**Background**

We make moulded toy modules for our own range of plug-together vehicles and for other toy brands. The range lacks a spacecraft. We need a palm-sized toy space fighter with a cockpit that lights up, an opening canopy, two wings that fold and come off, and a missile on each wing. Children from six years play with it indoors.

Our works has a toolroom, plastics and metal presses, painting and printing lines, and assembly benches. The usual trade suppliers bring springs, castings, rubber goods, electronics, fasteners and packaging.

**Goals**

- The cockpit glows in two separate zones. The light runs at 3 V and 0.06 W for at least 4 hours on one set of cells, and switches without opening anything.
- The canopy opens at least 60 degrees, stays where it is left, and stays shut upside down. Forced too far, it must not break.
- The wings stay at any angle. Folded, the craft is at most 70 mm wide.
- A wing comes off by hand at a pull of 5 to 25 N, and goes back without tools.
- The missiles pull out and plug in. They are not fired.

**Constraints**

- 50,000 a year.
- Ready to fly, it fits a tray of 150 by 115 by 35 mm and weighs at most 60 g.
- A level wing bears a press of 10 N on its tip.
- The cockpit takes our standing pilot, 6 by 6 mm at the feet and 17 mm tall, with the canopy shut.
- Other modules dock in a slot on top of the tail, on the centre line: 3 mm wide at its mouth, 11 mm long, open to the rear.
- EN 71-1 and EN 62115 apply. Cells may be reached only with a tool, and the fastener stays with the cover.
- Ex-works cost below 3 euros, without packaging.

# The design

**What a child's hand does to it**

Gravity loads hardly count. A 6 g wing with its centre some 17 mm from a hinge needs 0.06 N × 17 mm = 1 N mm to stay up. The hard cases are the 10 N press on a wing tip, the canopy bent too far, and wings pulled off many times. Every joint therefore needs a stop, and the ones that get forced need a way to let go.

**Where the wing folds**

The craft is 131.6 mm across the tip guns, so it must fold well inboard to pass 70 mm. Folding down loses. The tip is 40.8 mm from the hinge and the belly only 9.5 mm below it, so the craft would stand on its wing tips. Folding up brings the pod's top toward the hull. With the crest's studs it stands 6.8 mm above the wing plane. A hinge close to the flank, at 20 mm from the centre line, would put those studs at about 13 mm, inside a hull that is nearly 17 mm in half width there. At 25 mm the pod clears the hull by about 1 mm.

A cannon fills that place. Its cone and rear cap are the two bearings, and the wing's barrel runs between them. The cannon's bracket continues under the barrel, so the level wing rests on it. Folded 92 degrees, a heel under the barrel meets the bracket's wall. The widest part is then the bracket, 61.1 mm over both sides.

The tip press tilts the wing over the bracket's edge, 5.6 mm from the hinge, and lifts the barrel with 10 × 35.2 / 5.6 = 63 N. If the two bearings share that equally, the 3.2 mm rear pin, loaded 2.3 mm from its root, sees 31.5 × 2.3 / 3.2 = 23 MPa. Taking all of it, the pin would see 45 MPa, and ABS yields near 40. So the rear pin must grow before the press is tested.

A bought 3 × 1.5 mm O-ring in the cone gives the friction. It has 1.2 mm of radial room, a squeeze of a fifth. I estimate 25 N mm of hold.

**How the wing comes off**

A round peg 5.6 mm across would see 10 N × 49 mm / 17.2 mm³ = 28 MPa and would let the wing twist. A flat peg of 10 by 5.6 mm keeps about 33 mm³ after coring, so it sees 15 MPa and can't turn. It is 12.2 mm long, tapers by 0.6 degrees, and slides in two hoops of the lower hull.

Two leaves 1.4 mm thick hang from the cockpit insert between the hoops and click 0.7 mm deep into the peg's sides. A 35-degree holding ramp draws the wing home yet releases it. I expect 8 to 18 N, depending on friction.

**A canopy that opens past the collar**

Pins at the canopy's lower rear corner would be simplest. But its upper edge would then swing straight back into the collar, 0.25 mm behind it. The pivot sits 8 mm behind the collar's edge instead, under the roof, and a swan neck reaches round the lip. The lip's corner is 8.75 mm from the pivot and the neck's inside radius 8.9 mm. The canopy opens 75 degrees.

The 3 mm pins turn in seats that are open below. Two sprung cheeks of the insert push them up, give the friction, and spread when the canopy is forced, so it comes off and snaps back. A catch under the nose holds it shut.

**Two glowing zones from 0.06 W**

At 3 V, 0.06 W is 20 mA. Two branches share it, each with a yellow LED and 100 ohms: (3 − 2) V / 100 ohms = 10 mA. One lamp under a clear floor would light the whole cockpit evenly. An opaque tub with two translucent panels, each over its own lamp, gives two zones.

Two AAA cells would weigh about 23 g of the 60, and side by side they measure 21 by 44.5 mm, while the wing pegs leave only 12 mm between their tips. One lithium coin cell gives 3 V but sags at a steady 20 mA. Two LR44 cells weigh 4 g and lie flat under the tail. By rated capacity they give 110 mAh / 20 mA = 5.5 hours, though less at so high a current.

**No wires in the hull**

Loose lamps on leads cost hand soldering and routing in every toy. One FR4 board, 1 mm thick, carries lamps, resistors, slide switch and both cell contacts, so there are no leads at all. It is notched to pass the pilot's well. The contacts are phosphor bronze, 0.3 by 4.4 mm, with 12.3 mm arms bent 1.2 mm by a full-size cell: about 2 N each. A brass bridge on the door joins the cells in series. The switch's lever ends 1 mm inside the belly, in a finger hollow, so it isn't knocked.

**A cell door that keeps its screw**

A snap door that opens by finger fails the tool rule. A tongue hooks the door's rear edge and one M2 screw holds the front. The screw's waist slides 3.3 mm in a nylon washer and its thread leaves the nut after 2.5 mm, so the screw stays with the door.

**Shells, colours and tools**

At 50,000 a year every plastic piece is injection moulded. That asks for even walls, 1.7 mm on roof and floor and 1.8 mm on the hull's sides, with about a degree of draft. The hull parts at z = 9.5 mm, which is also the wing plane. Only the lower hull, for its wing sockets, and the canopy, for its catch, need side cores.

The canopy is PC, clear and tough enough for its catch and neck. All other mouldings are ABS. Painting the hull metallic blue would add a cost step and put a film into fits with 0.1 mm of play, so the colour is pigment. Carriers and wings are handed. The missile and the pod's underside are symmetrical, so one tool for each serves both sides. The contacts and the bridge are stamped and nickel plated.

**Putting it together, and opening it again**

1. Stake the door's nut into the lower hull and screw down the tested board.
2. Bond the two panels to the insert.
3. Hook the canopy into the upper hull, then fix the insert under it with two screws. This group now holds together any way up.
4. Close the hull with three 2 × 8 screws from below.
5. Bond each pod's underside, slip on the O-ring, close the carrier round the barrel and heat-stake it. Add the missile and plug the wing in.
6. Stake the brass bridge to the door, drop in the cells and screw the door shut.

In use only the cells are replaced. Three screws open the hull, but the staked carriers don't come apart.

**Check against the brief**

- Tray: met, 131.6 by 100.6 by 30.4 mm in 150 by 115 by 35.
- Folded width: met, 61.1 of 70 mm.
- Mass: about 50 g by estimate; to be weighed.
- 3 V and 0.06 W: met by calculation at nominal voltage, 3 V × 20 mA. Four hours: not shown. 5.5 calculated, from a capacity rated at a far lower current; to be tested, as the light fades with the cells. If it falls short, the cells must grow.
- Outside switch: met, by a lever in the belly. Two zones: to be tested, as some light may leak through the opening for the canopy's catch; if so, the insert needs a screen there.
- Canopy angle: met, 75 degrees against 60. Holding open and shut: to be tested.
- Forced canopy: to be tested. It should release at about 8 N on the nose, but the neck's fillets may start to yield from about 10 N. That margin is thin, so the cheeks' 0.7 mm ledges must bite less.
- Wings stay at any angle: to be tested.
- Wing pull, 5 to 25 N: to be tested; 8 to 18 N expected. Return without tools: met, it clicks in over a 30-degree lead-in.
- Tip press of 10 N: to be tested; the rear pin would yield if it took all the lift alone. At 4 mm, like the front one, it would see 63 × 2.3 / 6.3 = 23 MPa.
- Missiles: no launcher, met; the click is to be tested.
- Pilot: met, with about 19 mm of height for his 17 at the tightest corner, and a floor that takes a square of about 6.5 mm for his 6.
- Docking slot: met, 3.0 mm at the mouth and 11.1 mm long ahead of a flared rear entry. Draft narrows it to 2.7 mm at the floor, so the mating blade has to taper too. We don't know yet whether the other modules' blades do; if not, the slot needs less draft.
- EN 71-1 and EN 62115: tool access and captive screw are built in; the rest is to be tested.
- Cost: not costed; parts, labour and tools must be summed against the 3 euros. Pigment, the leadless board and the shared wing parts serve it.

Two trade-offs remain. A hard inward push on a folded wing brings the pod against the hull, which then backs up the small heel. And a fore-and-aft push at the tip may mark the peg's corners from about 25 N. Whether the buyer accepts that is still to be asked; if not, the peg must grow.

design.py (build123d, millimetres) builds the pieces and their assembly, and ends with product, the parts list, where each made piece names the folder of its shop programs. Its other words: bodies: what moves as one, the first standing still; joins: how the copies of a body hold; joints: a tree, each at 0 in the pose drawn; holds_by: the pair that keeps a setting, or hand, or load; flexible: thin and springy; stops: copies that meet at the end of a range; followers: pushed along until they touch; order: each copy with the way it comes from, and how far; show: about six seconds of the product at work; comes_out: pulls right out; limbs: a latch, tab or flap that bends as part of its piece; yearly: how many are made in a year; spec: the ratings, loads, sizes and flows of such a product; turn: leaves its place by turning. Part 1 of 2:

FILE: design.py
"""Multimac space fighter: a moulded toy with a lit cockpit, an opening canopy, two plug-in folding wings and two pull-out missiles."""
import functools
import math

from build123d import *


# x runs along the span (+x is port), y from nose to tail, z up from the belly.
WALL = 1.7
SIDE = 1.8  # wall of the leaning sides, measured level
DRAFT = 1
SEAM = 9.5  # height of the hull's seam and of the wing plane
PLAY = 0.1  # small clearances and overcuts
SLIP = 0.15  # clearance of faces that only locate, and of solvent-bonded pins
RUN = 0.2  # clearance of pins and pegs that move, on the diameter

# Hull stations: y, deck (half width, height), chine (half width, height), half width at the seam, keel height, edge radius.
SILL_Y, SILL_Z, SILL_RISE = -32, 23, 0.09


def sill(y):
    """Height of the sloping sill on which the canopy lies."""
    return SILL_Z + SILL_RISE * (y - SILL_Y)


FLANK = 18.2  # half width of the hull between the wings
NOSE = [(-100, 4.9, 12.9, 6.9, 11.8, 7.4, 6.4, 1.2), (-95, 5.3, 15.5, 8.6, 14, 9.6, 4.9, 1.5),
        (-89, 5.5, 17.3, 10.3, 15.4, 11.8, 3.4, 1.5), (-82, 5.7, sill(-82), 12.2, 16.4, 14, 2.1, 1.2)]
SHOULDER = [NOSE[-1], (-71, 9.9, sill(-71), 15.3, 17.6, 17.1, 0.7, 1), (-59, 13.6, sill(-59), 18.1, 18.3, 19.5, 0, 0.6)]
CABIN = [(-52, 15.5, sill(-52), 16, 20.6, FLANK, 0, 0.3), (-43, 16.7, sill(-43), 17.1, 21.4, FLANK, 0, 0.3),
         (SILL_Y, 17.3, SILL_Z, 17.6, 22.4, FLANK, 0, 0.3)]
BILGE = 0.2  # the belly's chamfer, as a share of its depth
NOSE_Y, NOSE_CORNER = NOSE[0][0], 2.5
NAIL_W, NAIL_Y, NAIL_DEPTH = 7.6, -83.6, 0.6  # finger-nail notch ahead of the canopy
BADGE_Y, BADGE_Z, BADGE_TILT = -91.4, 16.7, 16
BADGE_W, BADGE_L, BADGE_TILE, BADGE_OVAL, BADGE_OVAL_Y = 5.6, 6.8, (1.7, 1.3), (4.4, 2.4), 1.1
BADGE_BARS, BADGE_BAR_PITCH = 3, 0.9

# Rear housing
TOP, TOP_HALF, ARCH_MID = 30.3, 5.4, (12.4, 27.1)
ARCH_WALL = 2.1  # under the ribs
COLLAR_Y = -28  # the collar's front edge, at the top
TAIL = [(TOP_HALF, -1.2), (FLANK + 1, -5.3)]  # the rear face in plan
RIBS = [(5.5, 29.4), (9, 28.2), (11.6, 26.8), (13.8, 25.1), (15.7, 23.2)]  # inner edge and height of each tread
RIB_FRONT, RIB_L, RIB_SWEEP = -18.5, 14.6, 0.3
SLOT_W, SLOT_FRONT, SLOT_FLARE, SLOT_MOUTH, SLOT_FLOOR = 3, -15.5, -4.4, 3.6, 26.5
LUG_IN, LUG_OUT, LUG_Y, LUG_TOP = 10.4, 16.7, 0.6, 23  # the two docking lugs at the tail

# Side blocks: y, half width at the seam and height, from front to rear.
BLOCK = [(-31, 26.4, 16.8), (-28.4, 26.4, 16.8), (-28.4, 26.8, 18.1), (-25.6, 26.8, 18.1), (-25.6, 26.3, 16.9),
         (-18.6, 25.8, 16.2), (-18.6, 26.3, 16.9), (-12.6, 25.8, 16.2), (-12.6, 26.3, 16.9), (-7.2, 25.8, 16.2),
         (-7.2, 26.8, 18), (-5, 26.8, 18)]
BLOCK_FRONT, BLOCK_REAR, BLOCK_SIDE, BLOCK_LOW, BLOCK_TOP = BLOCK[0][0], BLOCK[-1][0], BLOCK[5][1], BLOCK[5][2], BLOCK[2][2]
BLOCK_LEAN, BLOCK_STEP_X, BLOCK_RIDGE = 0.21, 21, BLOCK[3][0]
BLOCK_UNDER = 5

# Hull fastening
LIP_W, LIP_H = 0.7, 1
LIP_IN = SIDE - LIP_W
HULL_SCREWS = [(0, -86.5), (20.7, -16.8), (-20.7, -16.8)]
SCREW_D, SCREW_L, PILOT_D, CLEAR_D, BOSS_D, WELL_D = 2, 8, 1.6, 2.2, 4, 4.4
SCREW_SEAT, SCREW_SPARE = 7.1, 0.5

# Canopy rows: y, half width at the rim, half width and height of the crease.
CANOPY = [(-82, 5.5, 4.2, 20), (-75, 8.3, 4.9, 22.5), (-65, 11.7, 5.2, 25.5), (-54, 14.9, 5.3, 28.2),
          (-43, 16.6, 5.4, 29.9), (-35, 17.1, 5.4, 30.4), (-27, 17.2, 5.4, 30.4)]
CANOPY_LAND, CANOPY_CROWN, CANOPY_GAP = 0.9, 0.05, 0.25
FRAME_H, FRAME_W, FRAME_RIM, FRAME_REAR, FRAME_FRONT = 0.3, 0.9, 1.3, 2.4, 4.5
SILL_W = 2.8
HATCH_HALF, HATCH_Y = 3, -74.6  # the square opening for the catch
# Swan-neck hinge under the collar. Its pins turn in two seats of the upper hull, which are open below
PIN_D, PIN_HALF, PIN_CONE, OPEN = 3, 5.2, 1, 75
HINGE_Y, HINGE_Z = -20, TOP - WALL - PIN_D / 2 - PLAY
NECK_W, NECK_IN, NECK_OUT, NECK_FILLET = 10, 8.9, 12.3, 0.8
KNUCKLE_W, KNUCKLE_FLARE, LEG_TAPER = 4.3, (-2.4, -4.5), 14
NECK_RIB_T, NECK_RIB_Z, NECK_RIB_Y, NECK_RIB_FILLET = 1.5, 25.4, -52, 1.2
BEARING_X, BEARING_HALF, BEARING_FOOT = (2.35, 3.65), 3.2, (26.6, 23.8)
STOP_Y = COLLAR_Y - PLAY  # the collar's lip, on which the neck stops
# Two sprung cheeks of the cockpit insert bear on the pins' cones. Their friction holds the canopy open. Forced past its stop,
# the canopy spreads them and comes loose unharmed; shutting it levers the pins back over their ledges
CHEEK_X, CHEEK_T, CHEEK_Y, CHEEK_PRELOAD = 5.4, 2.2, (-22, -17.5, -12), 0.2
LEDGE_W, LEDGE_BITE, LEDGE_LEAD = 3, 0.7, 2.4
YOKE_Y, YOKE_FOOT, YOKE_TOP, YOKE_PROP_X, YOKE_ARM_Y = -18, 11.3, 14, 3.3, -25.1
SCREEN_W = 7.4  # a floor under the swan neck, so that the works can't be seen through it
# Catch and its keeper
CATCH_W, CATCH_T, CATCH_Y, CATCH_BEAD, CATCH_RAMP, CATCH_PRELOAD = 4.6, 1.2, -77.5, 0.5, 40, 0.1
CATCH_ROOT, KEEPER_Z, KEEPER_TOP_Y, KEEPER_T = sill(CANOPY[0][0]), 9.2, -80.7, 1.5

# Cockpit insert: an opaque tub. Two translucent panels close its windows, so that only they glow.
INSERT_WALL, PANEL_UP, PANEL_T, PANEL_LIP, RELIEF, LINE_W = 1.3, 1.3, 1.2, 1.6, 0.3, 0.5
INSERT_REAR, FLANGE_IN = -30, 1.7
REAR_PANEL = [(10.5, -32.5), (-10.5, -32.5), (-10.5, -53.2), (2.4, -53.2), (2.4, -48.9), (10.5, -48.9)]
CONSOLE = [(4.9, -73.4), (4.9, -61.5), (2.6, -57.6), (-4.9, -57.6), (-4.9, -73.4)]
REAR_PANEL_Y, CONSOLE_Y = -43, -65.5  # their middles, with a lamp under each
FOOTWELL = [(11.4, -49.4), (6, -49.4), (6, -47.5), (0, -47.5), (0, -51), (-11.2, -51), (-11.2, -55), (-7.8, -58), (2, -58), (5.5, -60.4), (8.8, -60.4), (11.4, -54.5)]
PILOT_WELL = [(11, -49.8), (3, -49.8), (3, -56.9), (4.9, -58.9), (8.7, -59.8), (11, -54.5)]  # a pilot figure stands in it
WELL_FLOOR, PILOT_FLOOR = 13.6, 3.6
# Relief on the panels, from their middles
DIAL_Y, DIAL_D, KNOB_D, KNOBS = 5.8, 7.4, 1.6, [(0, 5.8), (7, 6.8), (-6.4, 6.8), (-5, 2.2)]
KEY, KEY_PITCH, KEYPADS = 1, 1.5, [((7.2, -1.4), 3, 4), ((-2.6, -3.2), 2, 3), ((-1.4, -7.6), 3, 2), ((2.4, -2), 2, 3)]
GRILLE_X, GRILLE_Y, GRILLE_L, GRILLE_PITCH, GRILLE_BARS = -7.8, -2, 2.2, 1.2, 11
CHEVRON_Y, CHEVRON_PITCH, CHEVRON_HALF = 1, 2.8, 3.8
BUTTON, BUTTON_PITCH, BUTTON_Y = 1.8, 5.6, (2.8, -6.2)
LOUVRE_AT, LOUVRE_L = (-1.4, 5.8), 5
BULKHEAD = [(14.4, 21.3), (10.7, 25), (CHEEK_X, 27.6)]
INSERT_SCREW_X, INSERT_SCREW_Y, EAR_Z, EAR_T = 10.4, -27.1, 19.7, 1.6  # two screws hold it in the upper hull
PROPS = [(-7.5, -55, WELL_FLOOR), (7, -54.5, PILOT_FLOOR)]  # posts under the wells

# Wing plugs: a broad tapered peg slides on guide ribs in two hoops of the lower hull. Between the hoops two leaves of the
# cockpit insert click into its grooves and draw it home. Pushed or pulled, they lean on a hoop and slide along it; its face
# flares, so that they can't wedge between it and the peg
WING_Y = -45
PEG_Y, PEG_W, PEG_Z, PEG_L, PEG_LEAN, PEG_TAPER, PEG_LEAD = 4.5, 10, (-7.1, -1.5), 12.2, 5, 0.6, (1.2, 0.8)
PEG_CORE, PEG_ROOT, GUIDE_PITCH, GUIDE_H, MOUTH_LEAD = (0.7, 2.5), 0.45, 6.6, 0.05, 0.6
SOCKET_Y, HOOPS, HOOP_FLARE = WING_Y + PEG_Y, [(6, 9.6), (14.4, FLANK)], 25
CLICK_X, CLICK_W, CLICK_T, CLICK_FOOT = 12, 4.2, 1.4, 2.8
CLICK_DEPTH, CLICK_PRELOAD, CLICK_CREST, CLICK_RAMP, CLICK_LEAD = 0.7, 0.15, 0.6, 35, 30
PULL_OUT = 16  # pegs and missiles are free after their own length
RIB_T = 1.1

# Cannon carrier and wing: x from the wing's hinge, y from WING_Y, z from the wing plane.
CANNON_X, FOLD_UP = 25, 92  # level, the wing lies on the carrier, which runs on under the barrel
ROOT_X = FLANK + 0.05 - CANNON_X
# The barrel's ends are the hinge's pins, and the rear one's face is the aft stop. Between them it lies in a cradle
BARREL_D, BARREL_GAP, BARREL_Y = 3.2, 0.11, (-17.2, 8.2)
JOURNAL_D = 4  # of the front pin, whose shoulder places the friction ring
ORING_D, ORING_T, ORING_Y = 3, 1.5, -15.6  # the hinge's friction ring
GROOVE_D, GROOVE_W, GROOVE_MOUTH = 5.6, 2, 6.4  # it squeezes the ring by a fifth, but opens at the split and so can't nip it
# Folded, a heel under the barrel stops on the carrier's trough. The pod is then 1 mm clear of the hull, which only backs it up
# under a hard push
HEEL_R, HEEL_L, HEEL_Z, HEEL_Y, HEEL_GAP = 5.65, 5, (-3.2, -0.2), (-8.6, 0.4), 0.25
CAP_R, CAP_Y, NECK_Y = 3.2, (6.5, 12.7), (-13.6, -10)
CONE_R, CONE_TIP_R, CONE_TIP_Y, NIPPLE_R = 4.5, 2, -28, 1.6
CONE_RIB = [(1.1, 4.5, -17.5), (0.8, 3.5, -21.3)]  # width, height and front end of the ribs on the cone
PLATE_T, TAB_X, TAB_Y = 1.2, 4.8, 5.3
PLATE_REAR, PLATE_KINK = 10.2, (-6.9, -13.4)
PLATE_ROOT = [(ROOT_X, PLATE_REAR), (ROOT_X, PLATE_KINK[0]), (SHOULDER[-1][5] + 0.2 - CANNON_X, PLATE_KINK[1])]
TROUGH_X, TROUGH_Y, TROUGH_H = (-2.4, 5.6), (-10.4, 6.7), -PEG_Z[0]  # the box under plate and spar
TROUGH_CELLS = [(-5, -3, 2.4, 7.8), (-1.4, 3.4, 2.4, 4.8)]
STUD_X, STUD_Y, STUD_PITCH, STUD_D, STUD_H = -5.4, 1.2, 3.4, 2, 3.1
STAKES, STAKE_D, STAKE_GRIP, STAKE_HEAD = [(0, 10.3), (-3.9, -11.7), (0, -20.2)], 2, 2.4, (3.3, 0.9)  # heat-staked posts shut the carrier
SPAR_Z, SPAR_STEP_X = (-2.1, 1.1), 4.2
POD_X, POD_W, POD_TOP_W, POD_EAVE, POD_H, POD_Y = 12, 12, 7.4, 3.2, 5.7, (-9.7, 10.5)
POD_GROOVE_Y, POD_GROOVE = 0.4, 0.6
RIVETS, RIVET_PITCH, RIVET_D, RIVET_H = 7, 2.7, 1.4, 2.7
CREST_W, CREST_Y, CREST_PRONG, CREST_H = 4.8, (-4.8, -0.9), 2.3, 0.7
RING_R, RING_CORE, RING_T, RING_Y, RING_PITCH = 6.2, 4.7, 1.3, -11.5, 2.4
RING_FACE = RING_Y - 2 * RING_PITCH - RING_T / 2
BELLY_H, BELLY_EAVE, BELLY_LEAN, POD_PIN_Y, POD_PIN_D, POD_PIN_L = 5.5, 3.6, 2.7, 7.9, 1.5, 2  # the pod's underside
BLADE = [(18.1, -9.2), (33.8, 2.3), (33.8, 11.7), (21.3, 7.7), (18.1, 9.4)]
BLADE_T, BLADE_STEP, FAIRING = 2.4, 0.5, (3.6, 1.7)
BLADE_LINES = [[(17.5, 2.4), (22.4, 3.7), (23.5, 2.9), (26.6, 3.7), (28.4, 5.9), (34, 7.5)], [(17.5, 5.1), (34, 10.2)]]
GUN_X, GUN_Z, GUN_W, GUN_Y, GUN_H = 37.1, -1.3, 7.4, (2.5, 9.6, 14.3, 17.3), 3
GUN_BAND = [(1.6, 12.3), (2.6, 10.9), (3.3, 10.9), (3.1, 14.1)]  # raised, with a notch in its front edge
DOME_D, DOME_H, DOME_Y, DOME_NOTCH = 5.2, 1.2, 6.2, (1.1, 1)  # width of the two notches, and where they begin
MUZZLE_D, MUZZLE_NECK, MUZZLE_PITCH = 5, 3.7, 1.8
MISSILE_D, MISSILE_L, OGIVE_L = 5.2, 22.6, 9
FIN_SPAN, FIN_T, FIN_Y = 10, 1.1, (-6.1, -12.6)
SHANK_L, STEM_D, STEM_L, STEM_FLAT = POD_Y[0] - RING_FACE - SLIP, 3, 15.8, 1
# A leaf in the pod's floor clicks into a notch of the missile's stem
LATCH_W, LATCH_T, LATCH_Y, LATCH_SLOT, TOOTH_W, TOOTH_Y, TOOTH_DEPTH, TOOTH_RAMP = 3.8, 1.6, (-5.1, 6.6), 1, 2.4, -3.5, 0.45, 50

# Cell bay: two IEC LR44 cells, 5 to 5.4 high, lie flat in two wells. A leaf contact presses on each, and a bridge
# on the door links them. With the door off they lie loose and tip out
CELL_D, CELL_H, CELL_X = 11.6, 5.4, 6.6
STRIP_T, BEND_R = 0.3, 0.6
BRIDGE_L, BRIDGE_W, BRIDGE_TAB, BRIDGE_CORNER, PIP_D, PIP_H = 18.2, 5, (3.2, 10), 0.4, 2, 0.4
BRIDGE_POST_Y, BRIDGE_POST_D, BRIDGE_HEAD = 3.4, 1.4, (2.4, 0.6)
CELL_Z = WALL + STRIP_T + PIP_H
BAY_D, BAY_Y, BAY_WALL, BAY_TOP = 12, -13.5, 1.3, CELL_Z + CELL_H + 0.25
SIGN_Y, SIGN_L, SIGN_W = 4.1, 2.4, 0.6  # plus and minus in the wells' floors
CONTACT_W, CONTACT_FOOT, CONTACT_ARM, CONTACT_TIP, CONTACT_TIP_UP = 4.4, 3.3, 12.3, 1.8, 30
CONTACT_LEG, CONTACT_LEG_W, CONTACT_HOLE, CONTACT_FREE = 2.2, 1, 1.2, 5.5  # free, the arm stands so many degrees lower: 1.2 mm at the cell
DOOR_W, DOOR_REAR = 2 * (CELL_X + BAY_WALL) + BAY_D, BAY_Y + BAY_D / 2 + BAY_WALL + PLAY
DOOR_SCREW_Y, DOOR_BOSS_D, DOOR_BOSS_H = -22.2, 6.8, 3.1
TONGUE_W, TONGUE_L, TONGUE_T = 5, 1.8, 1.25
# Captive M2 screw in an ISO 4032 nut. Its waist slides 3.3 in the retaining washer; it is out of the nut after 2.5
DOOR_SCREW_L, WAIST_D, WAIST_L, DOOR_SEAT, NUT_AF, NUT_H, NUT_Z = 8, 1.4, 5, 1.9, 4, 1.6, 7.4
NUT_CAP, NUT_CAP_HOLE = 0.7, 3
RETAINER_D, RETAINER_BORE, RETAINER_T = 4, 1.5, 0.5

# Lamp board. It carries lamps, switch and both contacts, and so needs no leads
BOARD_W, BOARD_T, BOARD_Z, BOARD_FRONT, BOARD_REAR = 10, 1, 9.5, -73.3, BAY_Y - CONTACT_ARM
BOARD_HEAD, BOARD_NOTCH = (20, 5.6), (1, -62.3, -47.3)  # the notch passes the pilot's well
BOARD_SCREW_Y, BOARD_SCREW_L = [BOARD_REAR - 3, BOARD_FRONT + 3], 6
SWITCH_Y, SWITCH_SIZE, SWITCH_PITCH, SWITCH_HOLE = -36.5, (8.5, 3.7, 3.5), 2.5, 0.9
LEVER, SWITCH_TRAVEL = (2, 1.5, 5), 2
DIMPLE = (7, 10, 2.6)

BASE = (Align.CENTER, Align.CENTER, Align.MIN)


def both(half):
    """A whole outline from its +x half."""
    return [*half, *[(-x, y) for x, y in reversed(half)]]


def flipped(points):
    return [(-x, y) for x, y in reversed(points)]


def box(x0, x1, y0, y1):
    return [(x0, y0), (x1, y0), (x1, y1), (x0, y1)]


def across(y):
    """The plane across the craft at y, with x and z as its axes."""
    return Plane.XZ.offset(-y)


def sill_plane(up=0.0):
    return Plane((0, SILL_Y, SILL_Z + up), x_dir=(1, 0, 0), z_dir=(0, -SILL_RISE, 1))


def grown(points, by):
    """A polygon with every side moved out by the same amount."""
    turn = math.copysign(1, sum(a[0] * b[1] - b[0] * a[1] for a, b in zip(points, points[1:] + points[:1])))
    moved = []
    for before, at, after in zip(points[-1:] + points[:-1], points, points[1:] + points[:1]):
        n, m = (Vector(b[1] - a[1], a[0] - b[0]).normalized() * turn for a, b in ((before, at), (at, after)))
        shift = (n + m) * (by / (1 + n.dot(m)))
        moved.append((at[0] + shift.X, at[1] + shift.Y))
    return moved


def polar(r, angle):
    return r * math.cos(math.radians(angle)), r * math.sin(math.radians(angle))


def tan(angle):
    return math.tan(math.radians(angle))


def outline(points, radius=0.0):
    with BuildSketch() as sketch:
        with BuildLine():
            Polyline(*points, close=True)
        make_face()
        if radius:
            fillet(sketch.vertices(), radius)
    return sketch.sketch


def pad(points, z0, z1, draft=0.0, radius=0.0):
    """An outline drawn from z0 to z1, narrowing by the draft."""
    with BuildPart() as solid:
        if draft:
            lean = abs(z1 - z0) * math.tan(math.radians(draft))
            loft([Pos(Z=z0) * outline(points, radius), Pos(Z=z1) * outline(grown(points, -lean), radius)], ruled=True)
        else:
            extrude(Pos(Z=z0) * outline(points, radius), z1 - z0, dir=(0, 0, 1))
    return solid.part


def post(x, y, d, z0, z1, draft=DRAFT / 2):
    """A round boss or core pin, d across at z1 and wider toward z0."""
    wide = d + 2 * abs(z1 - z0) * math.tan(math.radians(draft))
    with BuildPart() as solid:
        with BuildSketch(Plane.XZ):
            add(outline([(0, z0), (wide / 2, z0), (d / 2, z1), (0, z1)]))
        revolve(axis=Axis.Z)
    return solid.part.moved(Pos(x, y))


def rib(points, tip, root):
    """A rib with that outline at its tip, drafted toward its root."""
    return pad(points, tip, root, -DRAFT * 0.6)


def bar(points, x0, x1):
    """A (y, z) profile drawn along x."""
    with BuildPart() as solid:
        extrude(Plane.YZ.offset(x0) * outline(points), x1 - x0, dir=(1, 0, 0))
    return solid.part


def beam(points, y0, y1):
    """An (x, z) profile drawn along y."""
    with BuildPart() as solid:
        extrude(across(y0) * outline(points), y1 - y0, dir=(0, 1, 0))
    return solid.part


def turned(profile, x=0.0, z=0.0, side=0):
    """A (radius, y) sketch revolved about a line along y; side 1 or -1 keeps its upper or lower half."""
    with BuildPart() as solid:
        revolve(profile, Axis.Y if side < 1 else Axis((0, 0, 0), (0, -1, 0)), 180 if side else 360)
    return solid.part.moved(Pos(x, 0, z))


def rod(r, y0, y1, x=0.0, side=0):
    return turned(outline(box(0, r, y0, y1)), x, side=side)


def stake_post(x, y, d, head, root, seat, staked):
    """A post from root to seat, with the head that is melted on to it, or before that with the length which the head takes."""
    way = math.copysign(1, seat - root)
    wide, high = head if staked else (d, head[1] * (head[0] / d) ** 2)
    return post(x, y, d, root, seat, 0) + post(x, y, wide, seat, seat + way * high, 0)


def pair(solid):
    """A feature and its mirror image on the other side of the craft."""
    return [solid, solid.mirror(Plane.YZ)]


# ---------------------------------------------------------------- hull

def upper_section(row, share):
    y, deck, deck_z, chine, chine_z, seam, _, radius = row
    side, roof = SIDE * share, WALL * share
    half = [(seam - side, SEAM), (chine - side, chine_z - roof * 0.8), (min(deck - side * 0.2, chine - side - 0.3), deck_z - roof)]
    if share:
        half[1] = (half[1][0], min(half[1][1], half[2][1] - 0.3))
    with BuildSketch() as sketch:
        add(outline(both(half)))
        if not share:
            fillet([v for v in sketch.vertices() if v.Y > SEAM + 0.5], radius)
    return across(y) * sketch.sketch


def lower_section(row, share):
    y, *_, seam, keel, _ = row
    side, floor, bilge = SIDE * share, WALL * share, BILGE * (SEAM - keel)
    half = [(seam - side, SEAM), (seam - side - 0.04 * (SEAM - keel), keel + bilge + floor * 0.75), (seam - bilge - 0.4 - side * 0.6, keel + floor)]
    return across(y) * outline(both(half))


def fuselage(section, share):
    """Nose, shoulders and cabin. share: 0 is the outside, 1 the room inside the wall."""
    with BuildPart() as body:
        for rows in (NOSE, SHOULDER, [SHOULDER[-1], CABIN[0]], CABIN):
            loft([section(row, share) for row in rows])
    return body.part


def tail_plan(inset):
    return grown(both([(FLANK + 1, SILL_Y - 5), *reversed(TAIL)]), -inset)


def lug_plan(inset):
    return grown([(LUG_IN, -9), (FLANK - 0.3, -9), (LUG_OUT, LUG_Y), (LUG_IN + 0.3, LUG_Y)], -inset)


def nose_trim(inset, z):
    """What rounds the nose's corners and drafts its tip."""
    wedge = both([(NOSE[0][5] - 0.4, NOSE_Y + 0.02), (NOSE[0][5] + 22, NOSE_Y + 30), (NOSE[0][5] + 22, 5)])
    return pad(grown(wedge, -inset), SEAM, z, 3, NOSE_CORNER - inset)


def side_block(share, z):
    """The stepped block on the port side, from the seam up or down to z."""
    lean = BLOCK_LEAN * abs(z - SEAM)
    if share:
        edge = [(BLOCK_FRONT + SIDE * share, BLOCK_SIDE - SIDE * share), (BLOCK_REAR - SIDE * share, BLOCK_SIDE - SIDE * share)]
    else:
        edge = [row[:2] for row in BLOCK]
    # Every step face leans back from the seam, away from the side that it looks to.
    looks_aft = [k == len(edge) - 1 or any(y == other and x != wide and (x > wide) == (k < j) for j, (other, wide) in enumerate(edge)) for k, (y, x) in enumerate(edge)]
    ease = 0.03 * abs(z - SEAM)
    foot, head = [(x, y) for y, x in edge], [(x - lean, y - ease if aft else y + ease) for (y, x), aft in zip(edge, looks_aft)]
    with BuildPart() as block:
        loft([Pos(Z=level) * outline([(FLANK - 4, ring[0][1]), *ring, (FLANK - 4, ring[-1][1])]) for level, ring in ((SEAM, foot), (z, head))], ruled=True)
    return block.part


@functools.cache
def housing(share):
    """The arched rear housing with its slanted collar."""
    *_, chine, chine_z, seam, _, _ = CABIN[-1]
    side, roof, arch = SIDE * share, WALL * share, ARCH_WALL * share
    spring, crown = (chine - side, chine_z - roof * 1.2), (TOP_HALF - side * 0.2, TOP - roof)
    with BuildPart() as body:
        with BuildSketch(across(SILL_Y)):
            with BuildLine():
                Polyline((0, SEAM), (seam - side, SEAM), spring)
                ThreePointArc(spring, (ARCH_MID[0] - arch * 0.55, ARCH_MID[1] - arch * 0.85), crown)
                Polyline(crown, (0, crown[1]), (0, SEAM))
            make_face()
            mirror(about=Plane.YZ)
        extrude(amount=SILL_Y)
        add(pad(tail_plan(side), SEAM, TOP + 1, DRAFT), mode=Mode.INTERSECT)
        split(bisect_by=collar_plane(), keep=Keep.BOTTOM)
    return body.part


def collar_plane(gap=0.0):
    return Plane((0, SILL_Y - gap, SILL_Z), x_dir=(1, 0, 0), z_dir=(0, SILL_Z - TOP, COLLAR_Y - SILL_Y))


@functools.cache
def upper_form(share):
    with BuildPart() as form:
        add(fuselage(upper_section, share))
        add(nose_trim(SIDE * share, TOP), mode=Mode.INTERSECT)
        add(housing(share))
        add(pair(pad(lug_plan(SIDE * share), SEAM, LUG_TOP - WALL * share, DRAFT)))
        if share:
            add(pair(side_block(share, BLOCK_LOW - WALL * share)))
        else:
            with BuildPart(mode=Mode.PRIVATE) as block:
                add(side_block(0, BLOCK_TOP))
                steps = [(y - 0.3 if y == BLOCK_RIDGE else y + 0.3, z) for y, _, z in BLOCK[1:-1]]
                add(bar([(BLOCK_FRONT - 1, BLOCK[0][2]), *steps, (BLOCK_REAR + 1, BLOCK[-1][2]), (BLOCK_REAR + 1, TOP), (BLOCK_FRONT - 1, TOP)], 0, 30), mode=Mode.SUBTRACT)
                add(side_block(0, BLOCK_TOP) & pad(box(0, BLOCK_STEP_X, BLOCK_FRONT - 1, BLOCK_RIDGE - 1), SEAM, TOP))
            add(pair(block.part))
    return form.part


@functools.cache
def lower_form(share):
    with BuildPart() as form:
        add(fuselage(lower_section, share))
        add(nose_trim(SIDE * share, -1), mode=Mode.INTERSECT)
        with BuildPart(mode=Mode.PRIVATE) as tail:
            extrude(lower_section(CABIN[-1], share), -SILL_Y, dir=(0, 1, 0))
            add(pad(tail_plan(SIDE * share), SEAM, -1, DRAFT), mode=Mode.INTERSECT)
        add(tail.part)
        add(pair(pad(lug_plan(SIDE * share), SEAM, BLOCK_UNDER - 1 + WALL * share, 3)))
        add(pair(side_block(share, BLOCK_UNDER + WALL * share)))
    return form.part


def seam_line(inset, gap=0.0):
    """The hull's outline at the seam, moved in; with a gap it is broken that far to each side of the wing plugs."""
    nose = [(row[5] - inset, row[0]) for row in NOSE + SHOULDER[1:]]
    nose[0] = (nose[0][0] - 0.1, NOSE_Y + inset + 0.1)
    lug = lug_plan(inset)
    tail = tail_plan(inset)[1:3]
    on_tail = lambda x: tail[1][1] + (x - tail[1][0]) * (tail[0][1] - tail[1][1]) / (tail[0][0] - tail[1][0])
    with BuildSketch() as sketch:
        with BuildLine():
            Line((0, nose[0][1]), nose[0])
            Spline(*nose)
            Polyline(nose[-1], (FLANK - inset, CABIN[0][0]), (FLANK - inset, BLOCK_FRONT + inset), (BLOCK_SIDE - inset, BLOCK_FRONT + inset),
                     (BLOCK_SIDE - inset, BLOCK_REAR - inset), (lug[2][0] + 0.7, BLOCK_REAR - inset), lug[2], lug[3],
                     (lug[3][0] - 0.1, on_tail(lug[3][0])), tail[1], (0, tail[1][1]), (0, nose[0][1]))
        make_face()
        mirror(about=Plane.YZ)
        if gap:
            add(outline(box(-2 * FLANK, 2 * FLANK, SOCKET_Y - PEG_W / 2 - gap, SOCKET_Y + PEG_W / 2 + gap)), mode=Mode.SUBTRACT)
    return Pos(Z=SEAM) * sketch.sketch


def rim_plan(inset, front, rear):
    """The canopy's outline in plan, moved in, between two stations."""
    with BuildSketch() as sketch:
        with BuildLine():
            rim = Spline(*[(half - inset, y) for y, half, *_ in CANOPY])
            Polyline(rim @ 1, (0, CANOPY[-1][0]), (0, CANOPY[0][0]), rim @ 0)
        make_face()
        mirror(about=Plane.YZ)
        add(outline(box(-30, 30, front, rear)), mode=Mode.INTERSECT)
    return sketch.sketch


@functools.cache
def upper_openings():
    """The cockpit, the hatch for the catch and the docking slot."""
    with BuildPart() as cuts:
        extrude(Pos(Z=TOP) * rim_plan(SILL_W, HATCH_Y, SILL_Y), TOP, dir=(0, 0, -1))
        split(bisect_by=sill_plane(-WALL - 0.3), keep=Keep.TOP)
        hatch = [(CATCH_Y - PLAY, KEEPER_Z), (HATCH_Y - 1.5, KEEPER_Z), (HATCH_Y + 0.5, sill(HATCH_Y) - WALL - 0.3), (HATCH_Y + 0.5, TOP),
                 (CANOPY[0][0], TOP), (CANOPY[0][0], CATCH_ROOT - PLAY), (KEEPER_TOP_Y + 0.07, CATCH_ROOT - PLAY)]
        add(bar(hatch, -HATCH_HALF, HATCH_HALF))
        add(rib(box(-NECK_W / 2 - 0.3, NECK_W / 2 + 0.3, SILL_Y, STOP_Y), TOP - WALL - 0.3, TOP + 1))  # the lip is square where the neck passes it
        slot = both([(SLOT_W / 2, SLOT_FRONT), (SLOT_W / 2, SLOT_FLARE), (SLOT_MOUTH, TAIL[0][1] + 0.5)])
        add(pad(grown(slot, 0.03), TOP + 1, SLOT_FLOOR, 2))
    return cuts.part


def badge():
    """Raised grid with an oval on the nose deck."""
    deck = Plane(Location((0, BADGE_Y, BADGE_Z - 0.7), (BADGE_TILT, 0, 0)))
    with BuildPart() as relief:
        with BuildSketch(deck):
            Rectangle(BADGE_W - 0.4, BADGE_L - 0.4)
        extrude(amount=1, dir=(0, 0, 1))
        with BuildSketch(deck):
            with GridLocations(BADGE_W - BADGE_TILE[0], (BADGE_L - BADGE_TILE[1]) / 3, 2, 4):
                Rectangle(*BADGE_TILE)
        extrude(amount=1.5, dir=(0, 0, 1))
        with BuildSketch(deck):
            with Locations((0, BADGE_OVAL_Y)):
                SlotOverall(*BADGE_OVAL, rotation=90)
                SlotOverall(BADGE_OVAL[0] - 1.1, BADGE_OVAL[1] - 1.1, rotation=90, mode=Mode.SUBTRACT)
        extrude(amount=1.9, dir=(0, 0, 1))
        with BuildSketch(deck):
            with Locations((0, BADGE_OVAL_Y)):
                SlotOverall(BADGE_OVAL[0] - 0.5, BADGE_OVAL[1] - 0.5, rotation=90)
        extrude(amount=1.6, dir=(0, 0, 1))
        with BuildSketch(deck):
            with Locations((0, BADGE_OVAL_Y)), GridLocations(0, BADGE_BAR_PITCH, 1, BADGE_BARS):
                Rectangle(BADGE_OVAL[1] - 0.8, BADGE_BAR_PITCH / 2)
        extrude(amount=1.8, dir=(0, 0, 1))
        with BuildSketch(deck):
            with Locations((0, 0.2 - BADGE_L / 2)):
                Rectangle(BADGE_W - 2 * BADGE_TILE[0] + 0.2, BADGE_TILE[1] + 0.4, align=(Align.CENTER, Align.MIN))
        extrude(amount=1.3, dir=(0, 0, 1))
    return relief.part


def hull_pilots():
    return [*[post(x, y, PILOT_D - 0.05, SEAM - 1, SCREW_SEAT + SCREW_L + SCREW_SPARE) for x, y in HULL_SCREWS],
            *pair(post(INSERT_SCREW_X, INSERT_SCREW_Y, PILOT_D - 0.05, EAR_Z, EAR_Z + BOARD_SCREW_L + SCREW_SPARE))]


def pin_seat():
    """A fork under the collar's roof for the canopy's port pin. The pin passes under its short front prong, and the long one guides it."""
    r, foot, short = (PIN_D + SLIP) / 2, BEARING_FOOT[1] - HINGE_Z, BEARING_FOOT[0] - HINGE_Z
    with BuildPart() as fork:
        add(rib(box(*BEARING_X, HINGE_Y - BEARING_HALF, SLOT_FRONT - RIB_T + 0.3), BEARING_FOOT[1], TOP - 1))
        with BuildSketch(Plane.YZ.shift_origin((0, HINGE_Y, HINGE_Z))):
            with Locations((0, -SLIP / 2)):
                Circle(r)
            add(outline([(r + 0.8, foot), (r + 0.03, foot + 1), (r, -SLIP / 2), (-r, -SLIP / 2), (-r - 0.01, short + 0.2), (-r - 0.3, short),
                         (-r - 0.7, short), (-BEARING_HALF - 0.2, short + 0.6), (-BEARING_HALF - 0.2, foot)]))
        extrude(amount=PIN_HALF, mode=Mode.SUBTRACT)
    return fork.part


@functools.cache
def make_upper_hull():
    with BuildPart() as hull:
        add(upper_form(0))
        add(upper_form(1), mode=Mode.SUBTRACT)
        rim = [face for face in hull.faces() if face.bounding_box().max.Z < SEAM + 0.01]
        extrude(seam_line(LIP_IN, 2) & Sketch(rim), LIP_H, dir=(0, 0, -1))  # locating lip
        for x, z in RIBS:  # lengthwise ribs
            front = RIB_FRONT - RIB_SWEEP * (x - RIBS[0][0])
            lean = 1.2 if x > RIBS[0][0] else 0.2
            add(pair(beam([(x, z), (x + 4, z), (x + 4, z + 2.4), (x - lean, z + 2.4)], front, front + RIB_L)), mode=Mode.SUBTRACT)
        add(badge())
        canopy_front = CANOPY[0][0]
        add(bar([(NAIL_Y - 0.5, sill(NAIL_Y)), (canopy_front, sill(canopy_front) - NAIL_DEPTH), (canopy_front + 0.8, sill(canopy_front) - NAIL_DEPTH),
                 (canopy_front + 0.8, TOP), (NAIL_Y - 0.5, TOP)], -NAIL_W / 2, NAIL_W / 2), mode=Mode.SUBTRACT)
        keeper = [(CATCH_Y - PLAY, KEEPER_Z), (KEEPER_TOP_Y, sill(KEEPER_TOP_Y)), (KEEPER_TOP_Y - KEEPER_T + 0.3, sill(KEEPER_TOP_Y) - 1), (CATCH_Y - PLAY - KEEPER_T, KEEPER_Z)]
        add(bar(keeper, -NECK_W, NECK_W) & rib(box(-HATCH_HALF + 0.2, HATCH_HALF - 0.2, NAIL_Y, HATCH_Y), KEEPER_Z, sill(KEEPER_TOP_Y) - 0.8))
        liner = both([(SLOT_W / 2 + RIB_T, SLOT_FRONT - RIB_T), (SLOT_W / 2 + RIB_T, SLOT_FLARE - 0.5), (SLOT_MOUTH + 0.4, TAIL[0][1] - 1.2)])
        add(pad(liner, TOP - 1, SLOT_FLOOR - RIB_T, DRAFT))  # walls and floor of the docking slot
        add(upper_openings(), mode=Mode.SUBTRACT)
        for (x, y), roof in zip(HULL_SCREWS, (NOSE[2][2], BLOCK_LOW, BLOCK_LOW)):  # screw bosses
            add(post(x, y, BOSS_D, roof - 0.6, SEAM))
            add(post(x, y, PILOT_D - 0.2, SEAM, SEAM + 0.4, 45), mode=Mode.SUBTRACT)  # lead-in
        add(pair(post(INSERT_SCREW_X, INSERT_SCREW_Y, BOSS_D, TOP, EAR_Z + EAR_T) & housing(0.5)))
        add(pair(post(INSERT_SCREW_X, INSERT_SCREW_Y, PILOT_D - 0.2, EAR_Z + EAR_T, EAR_Z + EAR_T + 0.4, 45)), mode=Mode.SUBTRACT)  # lead-in
        add(hull_pilots(), mode=Mode.SUBTRACT)
        add(pair(pin_seat()))
    return hull.part


def peg_section(depth, grow=0.0, ribs=False):
    """The wing peg's outline so far inside the flank, in the carrier's frame. It is widest at its foot. ribs: the socket's six guide ribs dent it."""
    grow -= depth * tan(PEG_TAPER)
    half, low, high = PEG_W / 2 + grow, PEG_Z[0] - grow, PEG_Z[1] + grow
    side = lambda z: half - (z - low) * tan(PEG_LEAN)
    y, z, dent = GUIDE_PITCH / 2, (low + high) / 2, GUIDE_H
    points = [(half, low), (side(high), high)]
    if ribs:
        points = [(y - 0.4, low), (y, low + dent), (y + 0.4, low), points[0], (side(z - 0.4), z - 0.4), (side(z) - dent, z), (side(z + 0.4), z + 0.4),
                  points[1], (y + 0.4, high), (y, high - dent), (y - 0.4, high)]
    return Plane.YZ.offset(ROOT_X - depth) * Pos(PEG_Y, 0) * outline(both(points))


@functools.cache
def plug_socket(out=1.0):
    """The room of the port socket with its chamfered mouth, to so far outside the flank: what a side core forms."""
    with BuildPart() as room:
        loft([peg_section(depth, RUN / 2, True) for depth in (0.3, PEG_L + 0.4)], ruled=True)
        loft([peg_section(depth, grow) for depth, grow in ((MOUTH_LEAD + 0.5, -0.1), (0.2, MOUTH_LEAD))], ruled=True)
        extrude(peg_section(0.2, MOUTH_LEAD), out, dir=(1, 0, 0))
    return PORT * room.part


def hoop_plan(face, back):
    """A hoop of the port socket in plan, from the face that the leaves lean on to its back. The face flares to both sides of the peg."""
    half = PEG_W / 2 + WALL
    flare = math.copysign((half - PEG_SIDE) * tan(HOOP_FLARE), back - face)
    return [(x, SOCKET_Y + y) for y, x in both([(PEG_SIDE, face), (half, face + flare), (half, back)])]


def cell_wells(grow):
    """The room of the two wells, or with grow their outside."""
    return pair(post(CELL_X, BAY_Y, BAY_D + 2 * grow, WALL, BAY_TOP + grow, DRAFT))


def polarity_signs():
    """Plus in the port well and minus in the other: the pole that goes in first."""
    with BuildPart() as signs:
        with BuildSketch(Plane.XY.offset(BAY_TOP)):
            with Locations((CELL_X, BAY_Y + SIGN_Y), (-CELL_X, BAY_Y + SIGN_Y)):
                Rectangle(SIGN_L, SIGN_W)
            with Locations((CELL_X, BAY_Y + SIGN_Y)):
                Rectangle(SIGN_W, SIGN_L)
        extrude(amount=RELIEF)
    return signs.part


def door_plan(grow):
    with BuildSketch() as sketch:
        add(outline(grown(box(-DOOR_W / 2, DOOR_W / 2, BAY_Y - BAY_D / 2 - 1.2, DOOR_REAR), grow), 2 + grow))
        with Locations((0, DOOR_SCREW_Y + 2)):
            SlotCenterToCenter(4, DOOR_BOSS_D + 2 * SLIP + 2 * grow, rotation=90)
    return sketch.sketch


def dimple(grow):
    """The finger hollow round the switch's lever."""
    w, length, depth = DIMPLE
    return pad(grown(box(-w / 2, w / 2, SWITCH_Y - length / 2, SWITCH_Y + length / 2), grow), 0, depth + grow * 1.04, 20, 1.5)


@functools.cache
def lower_pockets():
    """All that the belly's half of the mould sinks into the lower hull."""
    with BuildPart() as cuts:
        extrude(door_plan(0.03), WALL, taper=DRAFT)
        add([*cell_wells(0), polarity_signs()])
        add(post(0, DOOR_SCREW_Y, DOOR_BOSS_D + 0.15, WALL, DOOR_BOSS_H, DRAFT))
        add(post(0, DOOR_SCREW_Y, RETAINER_D + 0.5, WALL, DOOR_BOSS_H + RETAINER_T + 0.2, DRAFT))
        add(post(0, DOOR_SCREW_Y, CLEAR_D + 1, WALL, NUT_Z - BAY_WALL, DRAFT))
        add(post(0, DOOR_SCREW_Y, CLEAR_D - 0.2, NUT_Z - BAY_WALL, NUT_Z - BAY_WALL + 0.6, 45))  # leads the screw to its nut
        add(post(0, DOOR_SCREW_Y, CLEAR_D, WALL, NUT_Z, 0))
        add(pad(box(-TONGUE_W / 2 - 0.2, TONGUE_W / 2 + 0.2, DOOR_SCREW_Y + 2, DOOR_REAR), WALL, WALL + TONGUE_T + 0.4))  # room for bridge and tongue
        add(dimple(0))
        reach = (LEVER[0] + SWITCH_TRAVEL + 1) / 2
        add(pad(box(-(LEVER[1] + 1) / 2, (LEVER[1] + 1) / 2, SWITCH_Y - reach, SWITCH_Y + reach), 1, DIMPLE[2] + BAY_WALL * 1.04))
        for x, y in HULL_SCREWS:
            add(post(x, y, WELL_D, 2 if x == 0 else BLOCK_UNDER, SCREW_SEAT, DRAFT))
            add(post(x, y, CLEAR_D, SCREW_SEAT, SEAM, 0))
    return cuts.part


@functools.cache
def lower_housings():
    """The walls that stand round those pockets inside the hull."""
    with BuildPart() as walls:
        extrude(Pos(Z=1) * door_plan(BAY_WALL), WALL + BAY_WALL - 1)
        add(pad(box(-TONGUE_W / 2 - 0.2, TONGUE_W / 2 + 0.2, DOOR_REAR, DOOR_REAR + 3), WALL, SEAM), mode=Mode.SUBTRACT)
        add(cell_wells(BAY_WALL))
        add(pad(box(-TONGUE_W, TONGUE_W, DOOR_SCREW_Y, DOOR_REAR - 2), WALL, WALL + TONGUE_T + 0.4 + BAY_WALL, DRAFT))
        add(post(0, DOOR_SCREW_Y, DOOR_BOSS_D + 0.2 + 2 * BAY_WALL, WALL, WALL + TONGUE_T + 0.4 + BAY_WALL, DRAFT))
        add(post(0, DOOR_SCREW_Y, DOOR_BOSS_D + 0.2, WALL, NUT_Z, DRAFT))
        tie = Vector(0, DOOR_SCREW_Y) + Vector(CELL_X, BAY_Y - DOOR_SCREW_Y).normalized() * (DOOR_BOSS_D / 2 + 0.2)
        add(pair(post(tie.X, tie.Y, 2.3, WALL, NUT_Z + NUT_H - PLAY, DRAFT)))  # ties the nut's boss to the wells
        add(dimple(BAY_WALL) & pad(box(-20, 20, -60, 0), 1, TOP))
        for x, y in HULL_SCREWS:
            add(post(x, y, WELL_D + 2 * RIB_T, NOSE[2][6] + 0.5 if x == 0 else BLOCK_UNDER + 0.5, SEAM, DRAFT))
    return walls.part


@functools.cache
def make_lower_hull(staked=True):
    with BuildPart() as hull:
        add(lower_form(0))
        add(lower_form(1), mode=Mode.SUBTRACT)
        extrude(seam_line(LIP_IN - SLIP, 1.8), LIP_H + SLIP, dir=(0, 0, -1), mode=Mode.SUBTRACT)  # rebate for the lip
        add(lower_housings())
        slot = CONTACT_W / 2 + 0.4
        add(pair(rib(box(CELL_X - slot, CELL_X + slot, BAY_Y - BAY_D / 2 - BAY_WALL - 0.5, BAY_Y + CONTACT_TIP + 0.5), BAY_TOP - 0.8, SEAM)), mode=Mode.SUBTRACT)  # for the contacts
        # Sockets for the wing pegs: two hoops on a bed.
        span = (SOCKET_Y - PEG_W / 2 - WALL, SOCKET_Y + PEG_W / 2 + WALL)
        with BuildPart(mode=Mode.PRIVATE) as socket:
            add([rib(hoop_plan(*hoop), SEAM, 1) for hoop in (HOOPS[0][::-1], HOOPS[1])])
            add(pad(box(HOOPS[0][1] - 1, HOOPS[1][0] + 1, *span), 1, SEAM + PEG_Z[0] + PLAY))
            extrude(lower_section(CABIN[0], 0.5), SILL_Y - CABIN[0][0], dir=(0, 1, 0), mode=Mode.INTERSECT)
        add(pair(socket.part))
        add(pair(plug_socket()), mode=Mode.SUBTRACT)
        # Trap for the door's ISO 4032 M2 nut. Its wall is heat-staked over the nut.
        with BuildSketch(Plane.XY.offset(NUT_Z), mode=Mode.PRIVATE) as trap:
            with Locations((0, DOOR_SCREW_Y)):
                RegularPolygon((NUT_AF + SLIP) / 2, 6, major_radius=False)
        boss, hole = (math.pi * d ** 2 / 4 for d in (DOOR_BOSS_D, NUT_CAP_HOLE))
        rim = NUT_CAP if staked else NUT_CAP * (boss - hole) / (boss - trap.sketch.area)
        add(post(0, DOOR_SCREW_Y, DOOR_BOSS_D, NUT_Z, NUT_Z + NUT_H + rim, DRAFT))
        extrude(trap.sketch, NUT_H + (0 if staked else rim), mode=Mode.SUBTRACT)
        add(post(0, DOOR_SCREW_Y, NUT_CAP_HOLE, NUT_Z, NUT_Z + NUT_H + rim, 0), mode=Mode.SUBTRACT)
        # Posts and ribs under the cockpit insert and the board.
        for x, y, floor in PROPS:
            add(post(x, y, 2.2, 1, floor - INSERT_WALL))
        add(pair(rib(box(YOKE_PROP_X - RIB_T / 2, YOKE_PROP_X + RIB_T / 2, YOKE_Y + 0.4, CHEEK_Y[2] - 1), YOKE_FOOT - SLIP, BAY_TOP + 0.5)))
        add(pair(rib(box(BOARD_W / 2 - RIB_T - 0.4, BOARD_W / 2 - 0.4, SWITCH_Y - 1, SWITCH_Y + 4), BOARD_Z, 1)))
        for y in BOARD_SCREW_Y:
            add(post(0, y, BOSS_D, WALL - PLAY, BOARD_Z, DRAFT))
            add(post(0, y, PILOT_D - 0.05, BOARD_Z, BOARD_Z + BOARD_T - BOARD_SCREW_L - SCREW_SPARE), mode=Mode.SUBTRACT)
            add(post(0, y, PILOT_D - 0.2, BOARD_Z, BOARD_Z - 0.3, 45), mode=Mode.SUBTRACT)  # lead-in
        add(lower_pockets(), mode=Mode.SUBTRACT)
    return hull.part


def make_cell_door(staked=True):
    rear = DOOR_REAR - SLIP
    with BuildPart() as door:
        extrude(door_plan(-SLIP), WALL)
        add(bar([(rear - 0.45, 0), (rear + 1, 0), (rear + 1, WALL), (rear, WALL)], -DOOR_W, DOOR_W), mode=Mode.SUBTRACT)  # room to swing
        add(post(0, DOOR_SCREW_Y, DOOR_BOSS_D - 0.1, WALL, DOOR_BOSS_H, 0))
        add(post(0, DOOR_SCREW_Y, WELL_D, 0, DOOR_SEAT), mode=Mode.SUBTRACT)
        add(post(0, DOOR_SCREW_Y, CLEAR_D, 0, DOOR_BOSS_H, 0), mode=Mode.SUBTRACT)
        tip, top = DOOR_REAR + TONGUE_L, WALL + SLIP + TONGUE_T
        add(bar([(rear - 1.6, WALL), (rear, WALL), (rear, WALL + SLIP), (tip - 0.3, WALL + SLIP), (tip, WALL + SLIP + 0.3), (tip, top), (rear - 1.2, top)], -TONGUE_W / 2, TONGUE_W / 2))
        add([stake_post(0, BAY_Y + way * BRIDGE_POST_Y, BRIDGE_POST_D, BRIDGE_HEAD, WALL, WALL + STRIP_T, staked) for way in (-1, 1)])
    return door.part


# ---------------------------------------------------------------- canopy and cockpit

def canopy_section(row, inset):
    y, rim, crease, top = row
    land = (rim - inset * 0.95, sill(y) + CANOPY_LAND - inset * 0.6)
    peak = (crease - inset * 0.25, top - inset)
    run, rise = land[0] - peak[0], peak[1] - land[1]
    with BuildSketch() as sketch:
        with BuildLine():
            Polyline((0, sill(y) - 1), (land[0] + 0.08, sill(y) - 1), land)
            ThreePointArc(land, ((land[0] + peak[0]) / 2 + CANOPY_CROWN * rise, (land[1] + peak[1]) / 2 + CANOPY_CROWN * run), peak)
            Polyline(peak, (0, peak[1]), (0, sill(y) - 1))
        make_face()
        mirror(about=Plane.YZ)
    return across(y) * sketch.sketch


@functools.cache
def canopy_form(inset):
    with BuildPart() as form:
        loft([canopy_section(row, inset) for row in CANOPY])
        if inset > FRAME_H:
            split(bisect_by=across(CANOPY[0][0] + inset * 1.5), keep=Keep.BOTTOM)
    return form.part


def neck_width():
    """The neck in plan: broad at the canopy, and narrow where it passes between the pins' seats."""
    half = [(NECK_W / 2, NECK_RIB_Y - 2), (NECK_W / 2, HINGE_Y + KNUCKLE_FLARE[1]), (KNUCKLE_W / 2, HINGE_Y + KNUCKLE_FLARE[0]), (KNUCKLE_W / 2, HINGE_Y + PIN_D)]
    return pad(both(half), TOP + 0.5, HINGE_Z - NECK_OUT - 1, DRAFT * 0.6)

def swan_neck():
    """The arm from the canopy's rear edge round the collar's lip to the pins. Fully open, its leg lies against the lip."""
    def on_leg(along, up):
        return tuple(Vector(-along, up).rotate(Axis.Z, OPEN))[:2]

    r = PIN_D / 2
    leg = outline([on_leg(0, r), on_leg(NECK_OUT, r + PLAY * NECK_OUT / (HINGE_Y - STOP_Y)), on_leg(NECK_OUT, -r - NECK_OUT * tan(LEG_TAPER)), on_leg(0, -r)])
    with BuildPart() as neck:
        with BuildSketch(Plane.YZ.shift_origin((0, HINGE_Y, HINGE_Z))) as profile:
            Circle(NECK_OUT)
            add(outline([(0, 0), (-2 * NECK_OUT, 0), on_leg(2 * NECK_OUT, 0)]), mode=Mode.INTERSECT)
            Circle(NECK_IN, mode=Mode.SUBTRACT)
            add(leg & Circle(NECK_OUT, mode=Mode.PRIVATE))
            Circle(r)
            add(outline(box(-NECK_OUT, -NECK_IN, 0, TOP - HINGE_Z - 0.7)))
            fillet(profile.vertices().sort_by_distance((*on_leg(NECK_IN, r), 0))[0], NECK_FILLET)
        extrude(amount=NECK_W, both=True)
        # Two ribs under the frame bars lead its load into the roof.
        corner, foot = (HINGE_Y - NECK_OUT + 0.05, NECK_RIB_Z), polar(NECK_OUT - PLAY, 199)
        with BuildSketch(Plane.YZ, mode=Mode.PRIVATE) as web:
            add(outline([corner, (HINGE_Y + foot[0], HINGE_Z + foot[1]), (corner[0] + 1, NECK_RIB_Z), (corner[0] + 1, TOP - 0.9), (CANOPY[4][0], CANOPY[4][3] - 0.9),
                         (NECK_RIB_Y, CANOPY[3][3] - 0.6), (NECK_RIB_Y, CANOPY[3][3] - WALL + 0.4)]))
            fillet(web.vertices().sort_by_distance((*corner, 0))[0], NECK_RIB_FILLET)
        add(pair(extrude(web.sketch, NECK_W, dir=(1, 0, 0), mode=Mode.PRIVATE) & rib(box(NECK_W / 2 - NECK_RIB_T, NECK_W, NECK_RIB_Y - 1, HINGE_Y), SILL_Z, TOP)))
        add(neck_width(), mode=Mode.INTERSECT)
        with BuildSketch(Plane.XZ.shift_origin((0, 0, HINGE_Z)).offset(-HINGE_Y)):
            add(outline(both([(PIN_HALF, 0), (PIN_HALF, r - PIN_CONE), (PIN_HALF - PIN_CONE, r)])))
        revolve(axis=Axis((0, HINGE_Y, HINGE_Z), (1, 0, 0)))
    return neck.part


def catch_arm():
    """The arm under the canopy's nose. The back ramp of its bead bears on the keeper's edge and draws the canopy down."""
    start = KEEPER_Z + (PLAY + CATCH_PRELOAD) / tan(CATCH_RAMP)
    crest = start - (CATCH_BEAD + PLAY + CATCH_PRELOAD) / tan(CATCH_RAMP)
    bead, back, tip, roof = CATCH_Y - CATCH_BEAD - PLAY - CATCH_PRELOAD, CATCH_Y + CATCH_T, crest - 1.5, sill(CATCH_Y) + 1.6
    side = [(CANOPY[0][0] + 0.2, CATCH_ROOT + 1), (CANOPY[0][0] + 0.2, CATCH_ROOT), (CATCH_Y - 0.4, CATCH_ROOT), (CATCH_Y - PLAY, CATCH_ROOT - 0.3), (CATCH_Y, start),
            (bead, crest), (bead, crest - 0.2), (CATCH_Y + 0.3, tip), (back - 0.1, tip), (back + 0.05, roof)]
    return bar(side, -CATCH_W, CATCH_W) & rib(box(-CATCH_W / 2, CATCH_W / 2, CANOPY[0][0], HATCH_Y), tip - 1, roof)


@functools.cache
def make_canopy():
    front = CANOPY[0][0]
    with BuildPart() as canopy:
        add(canopy_form(0))
        with BuildPart(mode=Mode.PRIVATE) as panes:  # the glazing lies lower than its frame
            with BuildSketch(Plane.XY.offset(sill(front))):
                add(rim_plan(FRAME_RIM, front + FRAME_FRONT, COLLAR_Y))
                creases = [(CANOPY[1][2], front), (TOP_HALF + 0.1, COLLAR_Y)]
                frame_bar = [*[(x + FRAME_W / 2, y) for x, y in creases], *[(x - FRAME_W / 2, y) for x, y in reversed(creases)]]
                add([outline(frame_bar), outline(flipped(frame_bar))], mode=Mode.SUBTRACT)
                add(outline(both([(FLANK, 0), (FLANK, SILL_Y - FRAME_REAR), (TOP_HALF, COLLAR_Y - FRAME_REAR)])), mode=Mode.SUBTRACT)
            extrude(amount=TOP)
            add(canopy_form(FRAME_H), mode=Mode.SUBTRACT)
        add(panes.part, mode=Mode.SUBTRACT)
        add(canopy_form(WALL), mode=Mode.SUBTRACT)
        add(pad(both([(CANOPY[0][1] - 0.3, front + 0.02), (30, front + 30), (30, 0)]), sill(front) - 1, TOP + 1, 3, 2.5), mode=Mode.INTERSECT)
        split(bisect_by=sill_plane(), keep=Keep.TOP)
        split(bisect_by=collar_plane(CANOPY_GAP), keep=Keep.TOP)
        add(pad(box(-NECK_W, NECK_W, HINGE_Y - NECK_IN, HINGE_Y), HINGE_Z, TOP + 1) & neck_width(), mode=Mode.SUBTRACT)  # notch that lets the mould reach into the neck
        add([swan_neck(), catch_arm()])
    return canopy.part


@functools.cache
def cockpit_form(depth):
    """All that lies more than depth under the insert's upper face. The plinths of the two panels are open on top."""
    with BuildPart() as form:
        add(pad(box(-40, 40, -100, 10), 0, TOP))
        split(bisect_by=sill_plane(-WALL - SLIP - depth), keep=Keep.BOTTOM)
        add(pad(grown(FOOTWELL, depth - 0.2), WELL_FLOOR - depth, SILL_Z, -DRAFT, 0.8), mode=Mode.SUBTRACT)
        for panel in (REAR_PANEL, CONSOLE):
            with BuildPart(mode=Mode.PRIVATE) as plinth:
                add(pad(grown(panel, 0.2 - depth), SEAM + 2, TOP, 1.5, 0.6))
                split(bisect_by=sill_plane(PANEL_UP - PANEL_T + depth), keep=Keep.BOTTOM)
            add(plinth.part)
        add(pad(grown(PILOT_WELL, depth), WELL_FLOOR, PILOT_FLOOR - depth, DRAFT * 0.6, 0.8), mode=Mode.SUBTRACT)
    return form.part


def deck_underside(y):
    return sill(y) - WALL - SLIP - INSERT_WALL


def click_ridge(crest, base, ramp):
    """A detent's ridge along its travel, from the ramp that holds over the crest to the lead-in; the second number falls toward the crest."""
    rise = base - crest
    return [(-CLICK_CREST / 2 - rise / tan(ramp), base), (-CLICK_CREST / 2, crest), (CLICK_CREST / 2, crest), (CLICK_CREST / 2 + rise / tan(CLICK_LEAD), base)]


def click_notch(crest, base, ramp):
    """The notch for such a ridge. It touches only the ramp that holds, and keeps the leaf bent by its preload."""
    hold, low, far, lead = click_ridge(crest + CLICK_PRELOAD, base, ramp)
    deeper = CLICK_PRELOAD + 0.05
    return [hold, (low[0] + deeper / tan(ramp), low[1] - deeper), (far[0] + 0.2, far[1] - deeper), (lead[0] + 0.2 + deeper / tan(CLICK_LEAD), base)]


PEG_SIDE = PEG_W / 2 - (FLANK - CLICK_X) * tan(PEG_TAPER)  # half width of the peg at the leaves
CLICK_TIP = PEG_SIDE - CLICK_DEPTH - CLICK_PRELOAD


def click_leaf(way):
    """A leaf that hangs from the deck ahead of or behind the port peg, with its ridge in the peg's groove."""
    face = PEG_SIDE + SLIP
    plan = [(-CLICK_W / 2, face + CLICK_T), (-CLICK_W / 2, face), *click_ridge(CLICK_TIP, face, CLICK_RAMP), (CLICK_W / 2, face), (CLICK_W / 2, face + CLICK_T)]
    return rib([(CLICK_X + x, SOCKET_Y + way * y) for x, y in plan], CLICK_FOOT, deck_underside(SOCKET_Y + way * face) + 0.5)


LEDGE_X, LEDGE_Z = PIN_HALF - LEDGE_BITE - CHEEK_PRELOAD, HINGE_Z - PIN_D / 2 + PIN_CONE - LEDGE_BITE


def hinge_cheek():
    """The port cheek with its ledge, the arm that carries it, and the ear by which the insert is screwed on."""
    front, shoulder, rear = CHEEK_Y
    wall, arm_y, top = (CHEEK_X, CHEEK_X + CHEEK_T), YOKE_ARM_Y, HINGE_Z - PLAY
    with BuildPart() as cheek:
        add(pad(box(*wall, front, rear), YOKE_TOP, top, DRAFT * 0.6) & bar([(front, YOKE_TOP), (rear, YOKE_TOP), (shoulder, top), (front, top)], 0, FLANK))
        ledge = [(CHEEK_X + 0.05, YOKE_TOP), (CHEEK_X - 0.06, LEDGE_Z - 0.2 - LEDGE_LEAD), (LEDGE_X, LEDGE_Z - 0.2), (LEDGE_X, LEDGE_Z),
                 (LEDGE_X + top - LEDGE_Z, top), (CHEEK_X + 1, top), (CHEEK_X + 1, YOKE_TOP)]
        add(beam(ledge, HINGE_Y - LEDGE_W / 2, HINGE_Y + LEDGE_W / 2))
        add(pad([(-1, YOKE_Y), (CHEEK_X, YOKE_Y), (CHEEK_X, arm_y - 1), (wall[1], arm_y - 1), (wall[1], rear), (-1, rear)], YOKE_TOP, YOKE_FOOT, DRAFT * 0.6))
        arm = [(INSERT_REAR - 1, EAR_Z + EAR_T), (INSERT_REAR - 1, YOKE_TOP + 1), (arm_y - 1, YOKE_FOOT), (arm_y + 0.15, YOKE_FOOT), (arm_y + 0.15, YOKE_TOP), (arm_y, EAR_Z + EAR_T)]
        add(pad(box(*wall, INSERT_REAR - 0.8, arm_y + 1), EAR_Z + EAR_T, YOKE_FOOT, DRAFT * 0.6) & bar(arm, 0, FLANK))
        add(pad(box(CHEEK_X + 1, INSERT_SCREW_X, INSERT_REAR - 0.5, arm_y), EAR_Z, EAR_Z + EAR_T))
        add(post(INSERT_SCREW_X, INSERT_SCREW_Y, BOSS_D + 2 * RIB_T, EAR_Z, EAR_Z + EAR_T + 1.2, 0))
    return cheek.part
